**Background**

Chip packaging lines hold each 8 inch wafer on tape in a film frame. Operators carry these frames between mounter, dicing saw, store and die bonder. They need a 25-slot open cassette that also stands on the machines' elevators, where a gripper draws the frames out at the front. We are a machining shop and expect to sell 1,500 a year, in lots of 50.

**Goals**

- One person carries the full cassette in one hand. The carrying points take 200 N.
- All frames stay in when the cassette tips 30 degrees forward. One gloved finger releases them with 8 N at most. Nothing comes off, and the whole front is then clear.
- Fingers and falling dirt are kept off the top wafer, which stays visible from above. Nothing over the wafers may hold a static charge.
- Three full cassettes stack without sliding.

**Constraints**

- Frames: 296 mm across the round, 276 mm across the flats, 1.2 mm thick in steel (some users have lighter plastic ones, 2.5 mm), 0.21 kg at most with wafer.
- The elevator is a flat plate. It takes a footprint of 286.5 x 276 mm, within 0.5 mm. Guides hold the rear half; round the front half 50 mm is free.
- Middle of the first slot 12.5 mm above the plate, pitch 6.3 mm, every slot within 0.2 mm of its height.
- A frame may wander 1 mm at most to either side.
- Height when set down: 230 mm at most. Full mass: 9.5 kg at most.
- Washed in deionised water with neutral detergent, and blown dry at up to 60 °C.
- Factory cost: 250 euros at most. Tooling: 15,000 euros at most for the whole product.
- Assembly is by one person with hand tools and a small press.

---

All sizes are in mm unless marked.

## What the frames and the hand ask for

- Twenty-five framed wafers weigh 25 x 0.21 = 5.25 kg. That leaves 4.25 kg for the cassette.
- The full cassette comes to about 8.4 kg, or 82 N. I design the lifting parts for 240 N, above the 200 N asked.
- Tipped 30 degrees forward, the frames push out with 5.25 x 9.81 x sin 30 = 26 N.
- The bottom cassette of three carries two full ones, about 164 N.

## Choosing the layout

| Question | Option | Verdict |
|---|---|---|
| Grooved sides | Milled from 12 plate | Cuts about 220 cm³ of grooves from each side; too much machine time for the price |
| | Injection moulded | Moulds for two large sides would take the whole tooling budget |
| | **Extruded aluminium, lands finished on the mill** | One die serves both hands, and accuracy comes from the mill |
| Holding frames in | Hinged door | About 260 wide, so it needs that much swing; 50 is free |
| | Drop-in rod | Comes off and gets lost |
| | **Wire gate on one side** | Swings within 50 and stays attached |
| Carrying | Fixed handle | 36 of finger room and an 8 grip end at 244 high; the limit is 230, and it blocks stacking |
| | One folding handle on the centre line | The load can roll about its pins |
| | **Two folding handles, hinged 60 apart** | The grips meet in one hand and steady the load |
| Top | Full aluminium plate | Hides the whole top wafer |
| | **Bridge with windows over a clear shield** | The bridge carries, the shield covers |

Steel sides of the same section would weigh about 3.3 kg each (418 cm³ x 7.85 g/cm³). Aluminium it is.

## Grooves that steer, then locate

The sides are 12 thick and the grooves 7.5 deep, so the roots stand 277.5 apart. A frame of 276 has 0.75 of play each way. Each groove is 4 wide at its root, which leaves 1.5 over the thickest frame. It opens to 5 at the mouth and, over the front 16, to 5.8, so a slightly misplaced frame still finds its slot.

The frame rests on a level land 3.5 wide at the root. Pushed fully to one side, it still has 2 of that land on the other.

Two round rear stops meet the frames' round shoulders. Frames pushed home lie level with the front and back of the sides.

## A gate that takes the push lengthwise

The gate is a bow of 2.8 wire. Both ends turn in blind holes in the right side, in the 4.5 wall behind the grooves. Its upright crosses every slot.

The direction of the arms matters most. The frames' round rims push at an angle, with 38 N in all.

- Arms straight across the front: 26 N acts across them, or 26 x 36 = 940 N·mm about the pivot, and frames slide 17 before they touch.
- Arms pointing 25 degrees back: only 12 N acts across, or 430 N·mm, and frames touch after 5.

I take the second. A square notch 2.3 deep under the side holds the lower arm against that torque.

A spring under the upper arm keeps the gate latched. Its rate is about 1 N/mm (0.4 wire, 3.6 mean diameter, 5 active coils). It is compressed 2.25 when latched and 5.25 when pressed, so the finger feels 2 to 5 N. A 1 mm cross pin gives the spring a seat; without it the coil would climb round the bend.

Pressed down 3, the lower arm clears the notch by 0.7 and the table by 0.7. The wire then swings 295 degrees round the nose and sinks into a channel in the outside face, where a second notch holds it. The swing needs 35 free at the right and 22 in front.

## Handles that vanish under the next cassette

Each handle is a flat U, 6 thick, in channels of the bridge. Folded, its top lies 1 below the stacking plane. Windows in the bridge let a finger under the grip. Raised about 120 degrees, the grips meet over the middle and leave an opening of 112 x 36. A large hand is about 100 across the knuckles, so four gloved fingers fit. An opening of 77 would take only three, and 8.4 kg can slip from those.

A third window, 108 x 87, opens the bridge over the middle of the wafer, above the shield.

The bridge is weakest at the finger windows. There the moment is 120 N x 69 = 8,300 N·mm on 1,780 mm⁴, which gives about 33 MPa. Beside the middle window it is 120 N x 101 = 12,100 N·mm, but on 3,600 mm⁴, which gives about 23 MPa. The grip sees about 64 MPa with the load at its middle. All are far below the yield of these alloys.

A tongue on each bridge end bears up against a rebate in the side. It carries the lift and sets both sides level; two M4 screws a side hold the joint closed.

## Closing the bottom and the top

Two bars tie the sides together below, at mid-depth and at the back. A bar at the front would lie in the way of the pressed gate arm. The bars stay 0.25 above the table, so only the sides' milled edges seat.

The shield lies on ledges 7.5 wide, with 1.5 of side play. At 60 °C it outgrows the sides by about 0.5. Two screw tips rest in open recesses at its edges and keep it from sliding out.

## Pieces and how each is made

| Piece | Material | Process | What that asks of the shape |
|---|---|---|---|
| Sides | Aluminium 6063-T6 | Extruded, sawn, milled, anodised | Stock on the lands; seating edge, lands and rebate cut in one set-up |
| Bridge | Aluminium 6063-T6 | Extruded, sawn, milled, drilled, anodised | One section throughout |
| Handles | Aluminium 6061-T6 | Laser-cut plate, noses milled, drilled, anodised | One thickness |
| Bars, stops | Aluminium 6063-T6 | Sawn stock, milled, drilled, anodised | Simple sections |
| Shield | Clear static-dissipative polycarbonate | Routed from sheet | Rounded corners, no holes |
| Gate | Stainless 304, quarter-hard | Wire bending | One radius, one plane |
| Gate spring | Stainless 301 | Coiled | Closed ends |

Bought parts are stainless: slotted pins for the handles and gate, grooved stacking pins 5 x 12, and M2, M3 and M4 screws.

## Building it

1. Lay the handles in the bridge and press in their four pins.
2. Press a stacking pin into each side and screw on its rear stop.
3. On a surface plate, screw the sides to the bridge, then fit the bars from below.
4. Slide in the shield and nip its two screws.
5. Press the cross pin into the gate. Stand the spring on its step, press the gate's upper end through it, and spring the lower end into its hole.

## Checked against the brief

The model that follows doesn't yet have the folding springs, the path to earth, the conducting lands, the narrower shield recesses and the reshaped pivot mouth named below. All of them hold up its release.

| Target | Verdict |
|---|---|
| 25 frames, 1.2 to 2.5 thick | Met: grooves 4 wide |
| Footprint 286.5 x 276, within 0.5 | Sides met: 286.5 x 276 as drawn; with the gate open, its pin stands 0.25 proud of one side. The shield can miss: its recesses let it slip 1 out at the back, so they must be narrower |
| 50 free round the front half | Met: the swing takes 35 |
| Slot heights within 0.2 | To be tested on the first lot |
| Side play 1 each way | 0.75 as drawn; met if the roots stand 278 apart at most, to be measured on the first lot |
| Height 230 | Met with the handles folded: 205 over the stacking pins. Left raised, they can lean together at about 246, a miss. Each needs a light spring that folds it when let go; its torque and room are still to be worked out |
| Full mass 9.5 kg | Met: about 8.4 kg |
| Carried in one hand, 200 N | Met: the opening of 112 takes four gloved fingers, which has still to be tried out with large hands; at 240 N, 33 MPa in the bridge, 64 MPa in the grips, about 69 N on each handle pin, under 1 MPa on the tongues |
| Frames held at 30 degrees | To be tested: I estimate 300 MPa in the wire, which yields at about 515 MPa |
| Release 8 N | To be tested: the spring asks about 5 N, and friction adds to that |
| Nothing comes off, front clear | Met: the open gate lies in the side |
| Three stacked | Met: sides bear the weight, 5 mm pins enter 5.5 mm sockets |
| Top wafer covered | Met from above: the shield reaches past the 200 wafer all round. The front and back stay open, with 14 under the shield, where a fingertip may get in; the buyer must say whether that will do |
| Top wafer visible from above | Partly missed: without its middle window the bridge, 137 wide, would hide about 66% of the wafer. With it the middle shows, and about 36% stays hidden; can the buyer accept that? |
| No static charge over the wafers | Missed as finished: the shield is static-dissipative, but the anodised sides insulate it from earth. Bare metal contact must lead from the shield, the bridge and the handles through the sides to their seating edges and to their top edges, where the next cassette stands, and the resistance to earth be measured from all three, also on the top cassette of a stack |
| Washing, drying at 60 °C | Heat met: the shield's play of 1.5 takes its growth of 0.5. Whether it stays static-dissipative after repeated washing is to be tested |
| Cost 250 euros, tooling 15,000 euros | Not costed; served by one side profile for both hands, flat-cut handles and a one-piece wire gate. Pieces, dies and assembly must be priced before release |
| One person, hand tools and small press | Met: screws, pressed pins and a wire sprung in by hand, on a surface plate |

Trade-offs, and points still open:

- Held mouth down, the frames push twice as hard and the wire takes a permanent set; that they stay in isn't shown. If the buyer expects such handling, the wire must be thicker or harder.
- The frames lie on anodised lands, so the cassette does not earth them. Each holds its tape and wafer over the next wafer, so this is a miss: the lands need a conducting finish, joined to the path to earth. How plastic frames and the tape shed their charge is a question for the buyer.
- Alcohol must be kept off the shield.
- The upper pivot hole faces up and must be blown dry.
- Only 0.9 of wall remains between the gate's channel and the groove roots, and 0.75 on either side of the pivot holes, but 0.05 at the lower one's countersunk mouth. That edge will break out, so the mouth must be reshaped.

design.py (build123d, millimetres) builds the pieces and their assembly, and ends with product, the parts list, where each made piece names the folder of its shop programs. Its other words: bodies: what moves as one, the first standing still; joins: how the copies of a body hold; joints: a tree, each at 0 in the pose drawn; after: joints that move first; holds_by: the pair that keeps a setting, or hand, or load; flexible: thin and springy; stops: copies that meet at the end of a range; springs: their two ends; order: each copy with the way it comes from, and how far; show: about six seconds of the product at work; comes_out: pulls right out; prop: only held or worked on; carries: the load of its use; yearly: how many are made in a year; spec: the ratings, loads, sizes and flows of such a product; turn: leaves its place by turning.

FILE: design.py
"""25-slot cassette for 8 inch wafer frames, with a wire gate and two folding handles."""
from math import acos, asin, cos, degrees, radians, sin, sqrt, tan

from build123d import *


# Sides
WIDTH, DEPTH, HEIGHT = 286.5, 276, 200
SIDE_T, NOSE_R = 12, 6
INNER, FRONT = WIDTH / 2 - SIDE_T, -DEPTH / 2
SLOTS, PITCH, FIRST_SLOT = 25, 6.3, 12.5
SLOT_DEPTH = 7.5  # frame slots 200: 277.5 between the roots
SLOT_W, SLOT_MOUTH, SLOT_LAND, RIB_R = 4, 5, 3.5, 0.5
LEAD_W, LEAD_L = 5.8, 16  # each groove flares toward the front
SLOT_ZS = [FIRST_SLOT + i * PITCH for i in range(SLOTS)]
LINE_Z, LINE_DEPTH = 5, 0.6  # vee line along the bottom band
STACK_Y, STACK_D, STACK_L, STACK_PROUD = 21, 5, 12, 5
STACK_HOLE = STACK_L - STACK_PROUD  # the pin stands on the hole's floor
SOCKET_D, SOCKET_DEPTH = 5.5, 6  # takes the pin of the cassette below

# Fasteners
M2, M2_CBORE, M2_CBORE_DEPTH = 2, 4.4, 5  # the tip meets the shield 1 before the head seats
M3, M3_CLEAR, M3_CBORE, M3_CBORE_DEPTH = 3, 3.4, 6.5, 3.1
M4, M4_CLEAR, M4_CBORE, M4_CBORE_DEPTH = 4, 4.5, 8, 4.2
M2_CORE, M3_CORE, M4_CORE = 1.6, 2.5, 3.3  # tap drills
M3_CSINK, M3_CSINK_HEAD = 6.8, 6.72  # ISO 10642

# Bridge
BRIDGE_W, BRIDGE_T, LIP_W = 137, 11, 5
BRIDGE_Z = HEIGHT - BRIDGE_T
FLOOR_T, BRIDGE_R = 3.5, 0.5  # web under the ribs
BOSS_Y, BOSS_W, BRIDGE_SCREW_Z = 50.5, 10, 195
BRIDGE_THREAD, BRIDGE_DRILL = 10, 13
TONGUE_L, TONGUE_W, TONGUE_T, TONGUE_R = 2, 123, 2.5, 5  # each side hangs level on a tongue of the web
REBATE_DEPTH, REBATE_R = 2.3, 3  # takes the tongue
WINDOW_X, WINDOW_W = 77, 30
WINDOW_L, WINDOW_R = 107, 6  # finger opening in the web
SIGHT_L, SIGHT_W = 108, 87  # window between the ribs, over the middle of the wafer

# Handles
HINGE_X, HINGE_Z = 30, 196
HANDLE_REACH, HANDLE_W, HANDLE_T, LEG_W, GRIP_W = 56, 126, 6, 7, 8  # four gloved fingers fit between the legs
HANDLE_R, HANDLE_INNER_R = 8, 3
EYE_D = 3.3  # runs on the pin
HINGE_PIN_D, HINGE_PIN_SUNK = 3, 1
HINGE_PIN_L = 16  # a punch drives it out through the rib
DROOP = degrees(asin((HINGE_Z - HANDLE_T / 2 - BRIDGE_Z - FLOOR_T) / HANDLE_REACH))  # the grip lies on the web
HANDLE_CARRY, HANDLE_OVER = 119, 172  # the grips meet; one alone falls over onto the ribs

# Bottom bars
BAR_W, BAR_T = 20, 3
BAR_YS = (-8, DEPTH / 2 - BAR_W / 2)
BAR_LAP, BAR_R, BAR_PLAY = 10, 3.5, 0.25  # ends let into the sides
BAR_Z = 0.25  # bars and screw heads stay off the seating plane
BAR_SCREW_X, BAR_SCREW_PITCH = 5, 10
BAR_THREAD_Z, BAR_DRILL_Z = 9.05, 9.8  # blind and flat-bottomed under the first groove

# Rear stops
STOP_D, STOP_L, STOP_Z, STOP_SCREW_PITCH = 12, 164, 92, 122
STOP_FLAT = 5.5  # axis to the seating flat
SEAT_W, SEAT_Z, SEAT_R = 12.5, 7, 3.5  # the ribs are cut away round the stop
STOP_X = INNER + SLOT_DEPTH - STOP_FLAT
STOP_SCREW_ZS = (STOP_Z - STOP_SCREW_PITCH / 2, STOP_Z + STOP_SCREW_PITCH / 2)

# Shield
SHIELD_W, SHIELD_T, SHIELD_Z = 276, 4, 177.5
SHIELD_CUT_X, SHIELD_R, SHIELD_CORNER_R = 84, 4, 1  # the corner at the gate is cut back
SHIELD_SCREW_L, SHIELD_SCREW_X, SHIELD_LEFT_Y, SHIELD_RIGHT_Y = 16, 3.5, -119, -72
SHIELD_SCREWS = [(-INNER - SHIELD_SCREW_X, SHIELD_LEFT_Y), (INNER + SHIELD_SCREW_X, SHIELD_RIGHT_Y)]
RECESS_L, RECESS_W, RECESS_FLOOR = 7, 4, 2.5  # a screw's tip bears in each; open to the edge, for heat growth

# Gate
STEP_Y, STEP_Z, RELIEF_Z, CHANNEL_W, CHANNEL_DEPTH = -82, 176.5, 4.2, 9, 3.6
WIRE_D, BEND_R, GATE_ARM = 2.8, 3, 36
GATE_TOP = 185.5
PIVOT_X, PIVOT_Y = (SLOT_DEPTH + SIDE_T) / 2, -123  # in the solid wall behind the grooves
PIVOT_D, PIVOT_DEPTH, STROKE = 3, 15, 3  # both holes are blind; the upper one ends the stroke
NOTCH_DEPTH, MOUTH_R, RELIEF_R = 2.3, 1, 3  # detents for the lower arm, shut and open
CROOK_L, CROOK_DEPTH, CROOK_CSINK = 2, 3.4, 4.4  # room for the wire's bend, latched and swinging
NICK_Y, NICK_W, NICK_R = -92.5, 5, 1.5  # squares off the lip of the open detent
GATE_BOTTOM = RELIEF_Z + NOTCH_DEPTH - WIRE_D / 2
UPPER_END, LOWER_END = STEP_Z - PIVOT_DEPTH + STROKE, 16
WIRE_CHAMFER = 0.3
SHUT_ANGLE, OPEN_ANGLE = 155, 90  # shut, the arms point back at the frames and take most of their push lengthwise
PARK_ANGLE = degrees(acos((SIDE_T - CHANNEL_DEPTH + WIRE_D / 2 - PIVOT_X) / GATE_ARM))
SWING = 360 - SHUT_ANGLE + PARK_ANGLE  # from the shoulder, round the nose, to the channel's floor
SPRING_D, SPRING_WIRE, SPRING_L, SPRING_COILS = 4, 0.4, 6.75, 5
SPRING_FREE = 9
GATE_PIN_D, GATE_PIN_L = 1, 5  # seats the spring, which would else climb round the top bend
GATE_PIN_Z = STEP_Z + SPRING_L + GATE_PIN_D / 2
GATE_PIN_X = sqrt(BEND_R ** 2 - (GATE_PIN_Z - GATE_TOP + BEND_R) ** 2) - BEND_R  # on the bend's centre line

# Film frame 200
FRAME_D, FRAME_FLATS, FRAME_BORE, FRAME_T = 296, 276, 250, 1.2
VEE_X, LEDGE_X, FRAME_NOTCH_Y, FLANK_ANGLE, FRAME_NOSE_R, FRAME_ROOT_R = -60.4, 63.5, -120, 30, 8, 1.5
FRAME_SLOT = 15
STOP_Y = sqrt(((FRAME_D + STOP_D) / 2) ** 2 - STOP_X ** 2)  # against both stops, a frame lies within the sides
FRAME_Z = SLOT_ZS[FRAME_SLOT - 1] - SLOT_W / 2

ON_FLOOR = (Align.CENTER, Align.CENTER, Align.MIN)
HANGING = (Align.CENTER, Align.CENTER, Align.MAX)


def side_plate(shield_screw_y):
    """What both sides share, right-handed; x = 0 at the rib tips."""
    with BuildPart() as side:
        with BuildSketch(Plane.XZ) as section:
            Rectangle(SIDE_T, HEIGHT, align=Align.MIN)
            flank = [(0, SLOT_MOUTH / 2), (SLOT_DEPTH - SLOT_LAND, SLOT_W / 2), (SLOT_DEPTH, SLOT_W / 2)]
            with Locations([(0, z) for z in SLOT_ZS]):
                Polygon(*[(x, -z) for x, z in flank], *flank[::-1], align=None, mode=Mode.SUBTRACT)
            fillet(section.vertices().group_by(Axis.X)[0].sort_by(Axis.Y)[1:-1], RIB_R)
            with Locations((0, SHIELD_Z)):
                Rectangle(SLOT_DEPTH, BRIDGE_Z - SHIELD_Z, align=Align.MIN, mode=Mode.SUBTRACT)
            with Locations((0, LINE_Z)):
                RegularPolygon(LINE_DEPTH, 4, mode=Mode.SUBTRACT)
        extrude(amount=DEPTH / 2, both=True)
        # Round nose and tapered rib ends that lead the frames in
        with BuildSketch() as plan:
            Rectangle(SIDE_T, DEPTH, align=(Align.MIN, Align.CENTER))
            fillet(plan.vertices().sort_by_distance((0, FRONT))[0], NOSE_R)
        extrude(amount=HEIGHT, mode=Mode.INTERSECT)
        with BuildSketch(Plane.YZ), Locations([(FRONT, z) for z in SLOT_ZS]):
            Polygon((0, -LEAD_W / 2), (LEAD_L, -SLOT_W / 2), (LEAD_L, SLOT_W / 2), (0, LEAD_W / 2), align=None)
        extrude(amount=SLOT_DEPTH, mode=Mode.SUBTRACT)
        # Rebate for the bridge's tongue
        with BuildSketch(Plane.YZ), Locations((0, BRIDGE_Z + TONGUE_T - REBATE_R)):
            SlotCenterToCenter(TONGUE_W, 2 * REBATE_R)
        extrude(amount=REBATE_DEPTH, mode=Mode.SUBTRACT)
        # Seat of the rear stop, which runs out into the shield's groove
        with BuildSketch(Plane.YZ), Locations((STOP_Y, SEAT_Z)):
            RectangleRounded(SEAT_W, SHIELD_Z + SEAT_R - SEAT_Z, SEAT_R, align=(Align.CENTER, Align.MIN))
        extrude(amount=SLOT_DEPTH, mode=Mode.SUBTRACT)
        # Pockets of the bars; the rear one is open to the back
        with BuildSketch():
            with Locations([(0, y) for y in (*BAR_YS, DEPTH / 2)]):
                RectangleRounded(2 * (BAR_LAP + BAR_PLAY), BAR_W + 2 * BAR_PLAY, BAR_R)
        extrude(amount=BAR_Z + BAR_T, mode=Mode.SUBTRACT)
        with Locations([(BAR_SCREW_X, y) for y in BAR_YS]), GridLocations(0, BAR_SCREW_PITCH, 1, 2):
            Hole(M3 / 2, BAR_THREAD_Z)
            Hole(M3_CORE / 2, BAR_DRILL_Z)
        with Locations(Plane.YZ.offset(SIDE_T)):
            with Locations((-BOSS_Y, BRIDGE_SCREW_Z), (BOSS_Y, BRIDGE_SCREW_Z)):
                CounterBoreHole(M4_CLEAR / 2, M4_CBORE / 2, M4_CBORE_DEPTH)
            with Locations([(STOP_Y, z) for z in STOP_SCREW_ZS]):
                CounterBoreHole(M3_CLEAR / 2, M3_CBORE / 2, M3_CBORE_DEPTH)
        with Locations((SIDE_T / 2, STACK_Y, HEIGHT)):
            Hole(STACK_D / 2, STACK_HOLE)
        with Locations((SIDE_T / 2, STACK_Y, 0)):
            Hole(SOCKET_D / 2, SOCKET_DEPTH)
        with Locations((SHIELD_SCREW_X, shield_screw_y, HEIGHT)):
            CounterBoreHole(M2 / 2, M2_CBORE / 2, M2_CBORE_DEPTH, BRIDGE_T)
    return side.part


def make_left_side():
    with BuildPart() as side:
        add(side_plate(SHIELD_LEFT_Y))
        mirror(about=Plane.YZ, mode=Mode.REPLACE)
    return side.part


def make_right_side():
    with BuildPart() as side:
        add(side_plate(SHIELD_RIGHT_Y))
        shut, opened = (Location((PIVOT_X, PIVOT_Y), angle) for angle in (SHUT_ANGLE, OPEN_ANGLE))
        # Step for the gate's upper arm
        with Locations((0, FRONT, STEP_Z)):
            Box(SIDE_T, STEP_Y - FRONT, HEIGHT - STEP_Z, align=Align.MIN, mode=Mode.SUBTRACT)
        # Relief for the lower arm; the shoulder that it leaves stops the arm under either detent
        with BuildSketch():
            with Locations(shut * Pos(0, -PIVOT_D / 2)):
                Rectangle(GATE_ARM, GATE_ARM, align=(Align.CENTER, Align.MIN))
            with Locations((PIVOT_X - PIVOT_D / 2, STEP_Y)):
                RectangleRounded(SIDE_T, STEP_Y - FRONT, RELIEF_R, align=(Align.MIN, Align.MAX))
        extrude(amount=RELIEF_Z, mode=Mode.SUBTRACT)
        # Channel for the open gate
        with Locations((SIDE_T, STEP_Y)):
            Box(CHANNEL_DEPTH, CHANNEL_W, HEIGHT, align=(Align.MAX, Align.MAX, Align.MIN), mode=Mode.SUBTRACT)
        # Pivots, with room for the lower bend
        with Locations([(PIVOT_X, PIVOT_Y, z) for z in (RELIEF_Z, STEP_Z)]):
            Hole(PIVOT_D / 2, PIVOT_DEPTH)
        with Locations((PIVOT_X, PIVOT_Y, RELIEF_Z)):
            Cone(CROOK_CSINK / 2, 0, CROOK_CSINK / 2, align=ON_FLOOR, mode=Mode.SUBTRACT)
        with BuildSketch(Plane.XY.offset(RELIEF_Z)), Locations(shut, opened):
            SlotCenterPoint((CROOK_L / 2, 0), (CROOK_L, 0), PIVOT_D)
        extrude(amount=CROOK_DEPTH, mode=Mode.SUBTRACT)
        # The shut detent has square walls, and a round mouth where the loaded arm bears
        with BuildSketch(Plane.XY.offset(RELIEF_Z)) as detent:
            with Locations(shut):
                SlotCenterPoint((SIDE_T / 2, 0), (SIDE_T, 0), PIVOT_D)
            Rectangle(SIDE_T, DEPTH, align=(Align.MAX, Align.CENTER))
            fillet(detent.vertices().sort_by_distance((0, PIVOT_Y))[0], MOUTH_R)
            with Locations((PIVOT_X - PIVOT_D / 2, NICK_Y)):
                RectangleRounded(SIDE_T, NICK_W, NICK_R, align=(Align.MIN, Align.CENTER))
        extrude(amount=NOTCH_DEPTH, mode=Mode.SUBTRACT)
        # The open detent has a round root, which keeps its outer lip short
        with BuildSketch(Plane.XZ.offset(-NICK_Y)), Locations((PIVOT_X, RELIEF_Z)):
            SlotOverall(2 * NOTCH_DEPTH, PIVOT_D, rotation=90)
        extrude(amount=NICK_Y - PIVOT_Y, mode=Mode.SUBTRACT)
    return side.part


def bridge_section():
    """A web with two edge lips and two screw ribs."""
    with BuildSketch() as section:
        Rectangle(BRIDGE_W, FLOOR_T, align=ON_FLOOR[1:])
        with GridLocations(BRIDGE_W - LIP_W, 0, 2, 1):
            Rectangle(LIP_W, BRIDGE_T, align=ON_FLOOR[1:])
        with GridLocations(2 * BOSS_Y, 0, 2, 1):
            Rectangle(BOSS_W, BRIDGE_T, align=ON_FLOOR[1:])
        fillet(section.vertices(), BRIDGE_R)
    return section.sketch


def make_bridge():
    with BuildPart() as bridge:
        with BuildSketch(Plane.YZ):
            add(bridge_section())
        extrude(amount=INNER, both=True)
        # Tongues
        with BuildSketch():
            Rectangle(2 * (INNER + TONGUE_L), TONGUE_W)
            with GridLocations(2 * (INNER + TONGUE_R), TONGUE_W, 2, 2):
                Circle(TONGUE_R, mode=Mode.SUBTRACT)
        extrude(amount=TONGUE_T)
        # The ribs are cut away where the grips lie, over finger windows
        with Locations((0, 0, FLOOR_T)), GridLocations(2 * WINDOW_X, 0, 2, 1):
            Box(WINDOW_W, HANDLE_W - LEG_W, BRIDGE_T, align=ON_FLOOR, mode=Mode.SUBTRACT)
        with BuildSketch():
            with GridLocations(2 * WINDOW_X, 0, 2, 1):
                RectangleRounded(WINDOW_W, WINDOW_L, WINDOW_R)
            RectangleRounded(SIGHT_L, SIGHT_W, WINDOW_R)
        extrude(amount=FLOOR_T, mode=Mode.SUBTRACT)
        with Locations(Plane.YZ.offset(INNER), Plane.YZ.offset(-INNER)):
            with Locations((0, BRIDGE_SCREW_Z - BRIDGE_Z)), GridLocations(2 * BOSS_Y, 0, 2, 1):
                Hole(M4 / 2, BRIDGE_THREAD)
                Hole(M4_CORE / 2, BRIDGE_DRILL)
        with Locations(Plane.XZ), Locations((0, HINGE_Z - BRIDGE_Z)), GridLocations(2 * HINGE_X, 0, 2, 1):
            Hole(HINGE_PIN_D / 2)
    return bridge.part


def handle_blank():
    """A flat U with square leg ends."""
    with BuildPart() as blank:
        with BuildSketch() as plan:
            with Locations((-HANDLE_T / 2, 0)):
                Rectangle(HANDLE_REACH + HANDLE_T / 2, HANDLE_W, align=(Align.MIN, Align.CENTER))
            fillet(plan.vertices().group_by(Axis.X)[-1], HANDLE_R)
            RectangleRounded(2 * (HANDLE_REACH - GRIP_W), HANDLE_W - 2 * LEG_W, HANDLE_INNER_R, mode=Mode.SUBTRACT)
        extrude(amount=HANDLE_T / 2, both=True)
    return blank.part


def make_handle():
    """The legs end in round eyes on the y axis."""
    with BuildPart() as handle:
        add(handle_blank())
        with BuildSketch(Plane.XZ):
            SlotCenterPoint((HANDLE_REACH, 0), (0, 0), HANDLE_T)
            Circle(EYE_D / 2, mode=Mode.SUBTRACT)
        extrude(amount=HANDLE_W, both=True, mode=Mode.INTERSECT)
    return handle.part


def make_bottom_bar():
    with BuildPart() as bar:
        with BuildSketch():
            RectangleRounded(2 * (INNER + BAR_LAP), BAR_W, BAR_R)
        extrude(amount=BAR_T)
        with Locations(-Plane.XY), GridLocations(2 * (INNER + BAR_SCREW_X), BAR_SCREW_PITCH, 2, 2):
            CounterSinkHole(M3_CLEAR / 2, M3_CSINK / 2, counter_sink_angle=90)
    return bar.part


def make_rear_stop():
    with BuildPart() as stop:
        Cylinder(STOP_D / 2, STOP_L)
        split(bisect_by=Plane.YZ.offset(STOP_FLAT), keep=Keep.BOTTOM)
        with Locations(Plane.YZ), GridLocations(0, STOP_SCREW_PITCH, 1, 2):
            Hole(M3 / 2)
    return stop.part


def make_shield():
    with BuildPart() as shield:
        with BuildSketch() as plan:
            Rectangle(SHIELD_W, DEPTH)
            with Locations((SHIELD_CUT_X, STEP_Y)):
                Rectangle(SHIELD_W, DEPTH, align=(Align.MIN, Align.MAX), mode=Mode.SUBTRACT)
            left, cut, right = plan.vertices().group_by(Axis.X)
            fillet(cut, SHIELD_R)
            fillet(left + right, SHIELD_CORNER_R)
        extrude(amount=SHIELD_T)
        with BuildSketch(Plane.XY.offset(RECESS_FLOOR)):
            with Locations((-SHIELD_W / 2, SHIELD_LEFT_Y), (SHIELD_W / 2, SHIELD_RIGHT_Y)):
                SlotOverall(2 * RECESS_L, RECESS_W)
        extrude(amount=SHIELD_T, mode=Mode.SUBTRACT)
    return shield.part


def make_gate():
    """A wire bow whose two ends lie on the z axis."""
    with BuildPart() as gate:
        with BuildLine(Plane.XZ):
            FilletPolyline((0, UPPER_END), (0, GATE_TOP), (-GATE_ARM, GATE_TOP), (-GATE_ARM, GATE_BOTTOM),
                           (0, GATE_BOTTOM), (0, LOWER_END), radius=BEND_R)
        with BuildSketch(Plane.XY.offset(UPPER_END)):
            Circle(WIRE_D / 2)
        sweep()
        chamfer(gate.faces().filter_by(GeomType.PLANE).edges(), WIRE_CHAMFER)
        with Locations(Plane.XZ), Locations((GATE_PIN_X, GATE_PIN_Z)):
            Hole(GATE_PIN_D / 2)
    return gate.part


def make_gate_spring():
    # The room that the coil takes as fitted
    with BuildPart() as spring:
        Cylinder(SPRING_D / 2, SPRING_L, align=ON_FLOOR)
        Hole(SPRING_D / 2 - SPRING_WIRE)
    return spring.part


def make_film_frame():
    reach = FRAME_D / 2 + FRAME_NOTCH_Y
    flare = reach * tan(radians(FLANK_ANGLE))
    with BuildPart() as frame:
        with BuildSketch() as plan:
            Circle(FRAME_D / 2)
            Rectangle(FRAME_FLATS, FRAME_FLATS, mode=Mode.INTERSECT)
            with Locations((VEE_X, FRAME_NOTCH_Y)):
                Polygon((0, 0), (-flare, -reach), (flare, -reach), align=None, mode=Mode.SUBTRACT)
            with Locations((LEDGE_X, FRAME_NOTCH_Y)):
                Polygon((0, 0), (-flare, -reach), (reach, -reach), (reach, 0), align=None, mode=Mode.SUBTRACT)
            fillet(plan.vertices().group_by(Axis.Y)[0], FRAME_NOSE_R)
            fillet([plan.vertices().sort_by_distance((x, FRAME_NOTCH_Y))[0] for x in (VEE_X, LEDGE_X)], FRAME_ROOT_R)
        extrude(amount=FRAME_T)
        Hole(FRAME_BORE / 2)
    return frame.part


def make_grooved_pin(d, length):
    # ISO 8741; the grooves in its sunk half are left out
    with BuildPart() as pin:
        Cylinder(d / 2, length, align=ON_FLOOR)
        chamfer(pin.edges().filter_by(GeomType.CIRCLE), d / 10)
    return pin.part


def make_spring_pin(d, length):
    """ISO 8752, as fitted"""
    with BuildPart() as pin:
        Cylinder(d / 2, length, align=HANGING)
        chamfer(pin.edges().filter_by(GeomType.CIRCLE), d / 10)
        Hole(0.3 * d)
        Box(d / 8, d, length, align=(Align.CENTER, Align.MIN, Align.MAX), mode=Mode.SUBTRACT)
    return pin.part


def make_cap_screw(d, length, head_d, key):
    """ISO 4762"""
    with BuildPart() as screw:
        Cylinder(head_d / 2, d, align=ON_FLOOR)
        Cylinder(d / 2, length, align=HANGING)
        rims = screw.edges().filter_by(GeomType.CIRCLE).sort_by(Axis.Z)
        chamfer([rims[0], rims[-1]], d / 10)
        with BuildSketch(Plane.XY.offset(d)):
            RegularPolygon(key / 2, 6, major_radius=False)
        extrude(amount=-0.55 * d, mode=Mode.SUBTRACT)
    return screw.part


def make_countersunk_screw(d, length, head_d, key):
    """ISO 10642"""
    with BuildPart() as screw:
        Cylinder(d / 2, length, align=HANGING)
        chamfer(screw.edges().sort_by(Axis.Z)[0], d / 10)
        Cone(d / 2, head_d / 2, (head_d - d) / 2, align=HANGING)
        with BuildSketch():
            RegularPolygon(key / 2, 6, major_radius=False)
        extrude(amount=-0.44 * d, mode=Mode.SUBTRACT)
    return screw.part


if __name__ == "__main__":
    handle, bar, stop = make_handle(), make_bottom_bar(), make_rear_stop()
    stacking_pin, handle_pin = make_grooved_pin(STACK_D, STACK_L), make_spring_pin(HINGE_PIN_D, HINGE_PIN_L)
    shield_screw = make_cap_screw(M2, SHIELD_SCREW_L, 3.8, 1.5)
    bridge_screw, stop_screw = make_cap_screw(M4, 16, 7, 3), make_cap_screw(M3, 12, 5.5, 2.5)
    bar_screw, sunk = make_countersunk_screw(M3, 8, M3_CSINK_HEAD, 2), BAR_Z + (M3_CSINK - M3_CSINK_HEAD) / 2
    gate_at = Location((INNER + PIVOT_X, PIVOT_Y, 0), (0, 0, SHUT_ANGLE - 180))
    gate_pin = make_spring_pin(GATE_PIN_D, GATE_PIN_L)
    both = (-1, 1)
    assembly = Compound(children=[
        Location((-INNER, 0, 0)) * make_left_side(),  # Left side-1
        Location((INNER, 0, 0)) * make_right_side(),  # Right side-1
        Location((0, 0, BRIDGE_Z)) * make_bridge(),  # Bridge-1
        Location((-HINGE_X, 0, HINGE_Z), (0, -DROOP, 180)) * handle,  # Handle-1
        Location((HINGE_X, 0, HINGE_Z), (0, DROOP, 0)) * handle,  # Handle-2
        *[Location((0, y, BAR_Z)) * bar for y in BAR_YS],  # Bottom bar
        Location((-STOP_X, STOP_Y, STOP_Z), (0, 0, 180)) * stop,  # Rear stop-1
        Location((STOP_X, STOP_Y, STOP_Z)) * stop,  # Rear stop-2
        Location((0, 0, SHIELD_Z)) * make_shield(),  # Shield-1
        gate_at * make_gate(),  # Gate-1
        gate_at * Location((GATE_PIN_X, -GATE_PIN_L / 2, GATE_PIN_Z), (90, 0, 0)) * gate_pin,  # Gate pin-1
        Location((INNER + PIVOT_X, PIVOT_Y, STEP_Z)) * make_gate_spring(),  # Gate spring-1
        Location((0, 0, FRAME_Z)) * make_film_frame(),  # Film frame-1
        *[Location((s * (INNER + SIDE_T / 2), STACK_Y, HEIGHT - STACK_HOLE)) * stacking_pin
          for s in both],  # Stacking pin
        *[Location((x, y, SHIELD_Z + RECESS_FLOOR + SHIELD_SCREW_L)) * shield_screw
          for x, y in SHIELD_SCREWS],  # Shield screw
        *[Location((s * HINGE_X, t * (BRIDGE_W / 2 - HINGE_PIN_SUNK), HINGE_Z), (-t * 90, 0, 0)) * handle_pin
          for s in both for t in both],  # Handle pin
        *[Location((s * (WIDTH / 2 - M4_CBORE_DEPTH), t * BOSS_Y, BRIDGE_SCREW_Z), (0, s * 90, 0)) * bridge_screw
          for s in both for t in both],  # Bridge screw
        *[Location((s * (WIDTH / 2 - M3_CBORE_DEPTH), STOP_Y, z), (0, s * 90, 0)) * stop_screw
          for s in both for z in STOP_SCREW_ZS],  # Stop screw
        *[Location((s * (INNER + BAR_SCREW_X), y + t * BAR_SCREW_PITCH / 2, sunk), (180, 0, 0)) * bar_screw
          for y in BAR_YS for s in both for t in both],  # Bar screw
    ])


def copies(name, first, last):
    return [f"{name}-{n}" for n in range(first, last + 1)]


BLACK = "#1c1f22 anodised aluminium"
PIVOT = [INNER + PIVOT_X, PIVOT_Y]
PUSH_X = (PIVOT[0] + GATE_ARM * cos(radians(SHUT_ANGLE))) / ((FRAME_D + WIRE_D) / 2)  # square to a frame's rim at the gate
PUSH_Y = sqrt(1 - PUSH_X ** 2)
product = {
    "name": "25-slot 8 inch wafer frame cassette",
    "yearly": 1500,
    "pieces": {
        "Left side": {"folder": "left_side", "material": "aluminium 6063-T6", "finish": BLACK},
        "Right side": {"folder": "right_side", "material": "aluminium 6063-T6", "finish": BLACK},
        "Bridge": {"folder": "bridge", "material": "aluminium 6063-T6", "finish": BLACK},
        "Handle": {"folder": "handle", "material": "aluminium 6061-T6", "finish": BLACK},
        "Bottom bar": {"folder": "bottom_bar", "material": "aluminium 6063-T6", "finish": BLACK},
        "Rear stop": {"folder": "rear_stop", "material": "aluminium 6063-T6", "finish": BLACK},
        "Shield": {"folder": "shield", "material": "PC ESD", "finish": "clear"},
        "Gate": {"folder": "gate", "material": "stainless steel 304", "finish": "stainless steel",
                 "flexible": True},  # drawn quarter-hard; the bow is sprung open by 6.5 to go into its lower hole
        "Gate spring": {"folder": "gate_spring", "material": "stainless spring steel 301", "finish": "stainless steel"},
        "Film frame": {"bought": "film frame 200, 296 x 276 x 1.2", "material": "stainless steel 420",
                       "finish": "stainless steel", "grams": 155, "prop": True},
        "Stacking pin": {"bought": "grooved pin ISO 8741 5 x 12, stainless", "material": "stainless steel 303",
                         "finish": "stainless steel", "grams": 1.8},
        "Handle pin": {"bought": "slotted spring pin ISO 8752 3 x 16, stainless", "material": "stainless spring steel 301",
                       "finish": "stainless steel", "grams": 0.5, "flexible": True},
        "Gate pin": {"bought": "slotted spring pin ISO 8752 1 x 5, stainless", "material": "stainless spring steel 301",
                     "finish": "stainless steel", "grams": 0.02, "flexible": True},
        "Bridge screw": {"bought": "ISO4762 M4x16", "finish": "stainless steel"},
        "Shield screw": {"bought": "ISO4762 M2x16", "finish": "stainless steel"},
        "Stop screw": {"bought": "ISO4762 M3x12", "finish": "stainless steel"},
        "Bar screw": {"bought": "ISO10642 M3x8", "finish": "stainless steel"},
    },
    "bodies": {"rack": ["Left side-1"], "gate": ["Gate-1", "Gate pin-1"], "film frame": ["Film frame-1"],
               "left handle": ["Handle-1"], "right handle": ["Handle-2"]},
    "joins": [
        *[[pin, "Bridge-1", "press"] for pin in copies("Handle pin", 1, 4)],
        ["Stacking pin-1", "Left side-1", "press"], ["Stacking pin-2", "Right side-1", "press"],
        ["Gate pin-1", "Gate-1", "press"],
    ],
    "joints": [
        {"name": "gate", "type": "turn-slide", "on": "rack", "moves": "gate", "at": [*PIVOT, STEP_Z], "axis": [0, 0, 1],
         "range": {"slide": [-STROKE, 0], "turn": [0, SWING]}, "after": {"gate.slide": -STROKE},
         "holds_by": ["Gate-1", "Right side-1"]},  # the lower arm lies in a notch at 0 and at SWING; it turns only when pressed
        {"name": "draw", "type": "slide", "on": "rack", "moves": "film frame", "at": [0, 0, FRAME_Z],
         "axis": [0, -1, 0], "range": [0, FRAME_FLATS], "after": {"gate.turn": SWING}, "comes_out": True},
        {"name": "left handle", "type": "hinge", "on": "rack", "moves": "left handle", "at": [-HINGE_X, 0, HINGE_Z],
         "axis": [0, 1, 0], "range": [0, HANDLE_OVER], "holds_by": "hand"},
        {"name": "right handle", "type": "hinge", "on": "rack", "moves": "right handle", "at": [HINGE_X, 0, HINGE_Z],
         "axis": [0, -1, 0], "range": [0, HANDLE_OVER], "holds_by": "hand"},
    ],
    "stops": [
        *[{"joint": "gate.slide", "at": at, "between": ["Gate-1", "Right side-1"]} for at in (-STROKE, 0)],
        *[{"joint": "gate.turn", "at": at, "between": ["Gate-1", "Right side-1"]} for at in (0, SWING)],
        {"joint": "draw", "at": 0, "between": ["Film frame-1", "Rear stop-1"]},
        *[{"joint": joint, "at": at, "between": [copy, "Bridge-1"]}
          for joint, copy in (("left handle", "Handle-1"), ("right handle", "Handle-2")) for at in (0, HANDLE_OVER)],
    ],
    "springs": [{"copy": "Gate spring-1", "from": ["rack", [*PIVOT, STEP_Z]], "to": ["gate", [*PIVOT, STEP_Z + SPRING_L]]}],
    "order": [
        {"put": ["Bridge-1"]},
        {"put": copies("Handle", 1, 2), "from": [0, 0, 1], "travel": 20},
        {"put": ["Handle pin-1", "Handle pin-3"], "from": [0, -1, 0], "travel": 25},
        {"put": ["Handle pin-2", "Handle pin-4"], "from": [0, 1, 0], "travel": 25},
        *[step for n, side, out in ((1, "Left side", -1), (2, "Right side", 1)) for step in (
            {"group": side, "steps": [
                {"put": [f"{side}-1"]},
                {"put": [f"Stacking pin-{n}"], "from": [0, 0, 1], "travel": 15},
                {"put": [f"Rear stop-{n}"], "from": [-out, 0, 0], "travel": 20},
                {"put": copies("Stop screw", 2 * n - 1, 2 * n), "from": [out, 0, 0], "travel": 20}]},
            {"put": [f"@{side}"], "from": [out, 0, 0], "travel": 30},
            {"put": copies("Bridge screw", 2 * n - 1, 2 * n), "from": [out, 0, 0], "travel": 25})],
        {"put": copies("Bottom bar", 1, 2), "from": [0, 0, -1], "travel": 15},
        {"put": copies("Bar screw", 1, 8), "from": [0, 0, -1], "travel": 15},
        {"put": ["Shield-1"], "from": [0, -1, 0], "travel": 290},
        {"put": copies("Shield screw", 1, 2), "from": [0, 0, 1], "travel": 30},
        {"put": ["Film frame-1"], "from": [0, -1, 0], "travel": 290},
        {"put": ["Gate spring-1"], "from": [0, 0, 1], "travel": 30},
        {"group": "Gate", "steps": [
            {"put": ["Gate-1"]},
            {"put": ["Gate pin-1"], "from": [-sin(radians(SHUT_ANGLE)), cos(radians(SHUT_ANGLE)), 0], "travel": 10}]},
        # This is the way of the upper end; the lower end hangs beside the plate and is then sprung under it
        {"put": ["@Gate"], "path": [[0, 0, 20], [0, -40, 0]]},
    ],
    "show": [
        {"move": {"gate.slide": -STROKE}, "seconds": 0.3},
        {"move": {"gate.turn": SWING}, "seconds": 1},
        {"move": {"gate.slide": 0}, "seconds": 0.2},
        {"move": {"draw": 160}, "seconds": 1},
        {"move": {"draw": 0}, "seconds": 1},
        {"move": {"gate.slide": -STROKE}, "seconds": 0.2},
        {"move": {"gate.turn": 0}, "seconds": 1},
        {"move": {"gate.slide": 0}, "seconds": 0.2},
        {"move": {"left handle": HANDLE_CARRY, "right handle": HANDLE_CARRY}, "seconds": 1.1},
    ],
    "carries": [{"on": ["Left side-1", "Right side-1"], "newtons": 220}],  # 25 framed wafers, and two full cassettes on top
    "spec": {
        "size": [WIDTH, DEPTH, HEIGHT + STACK_PROUD], "grams": 3100, "wafer": 200, "range_c": [10, 70],
        "mates": [["Left side-1", "frame slots 200"], ["Film frame-1", "film frame 200"]],
        "loads": [
            *[{"on": copy, "newtons": 120, "way": [0, 0, 1]} for copy in copies("Handle", 1, 2)],  # together 3 x the full weight
            # 25 framed wafers at a tilt of 30 degrees: 26 N forward, and what their round rims add sideways
            {"on": "Gate-1", "newtons": round(26 / PUSH_Y), "way": [PUSH_X, -PUSH_Y, 0]},
        ],
    },
}
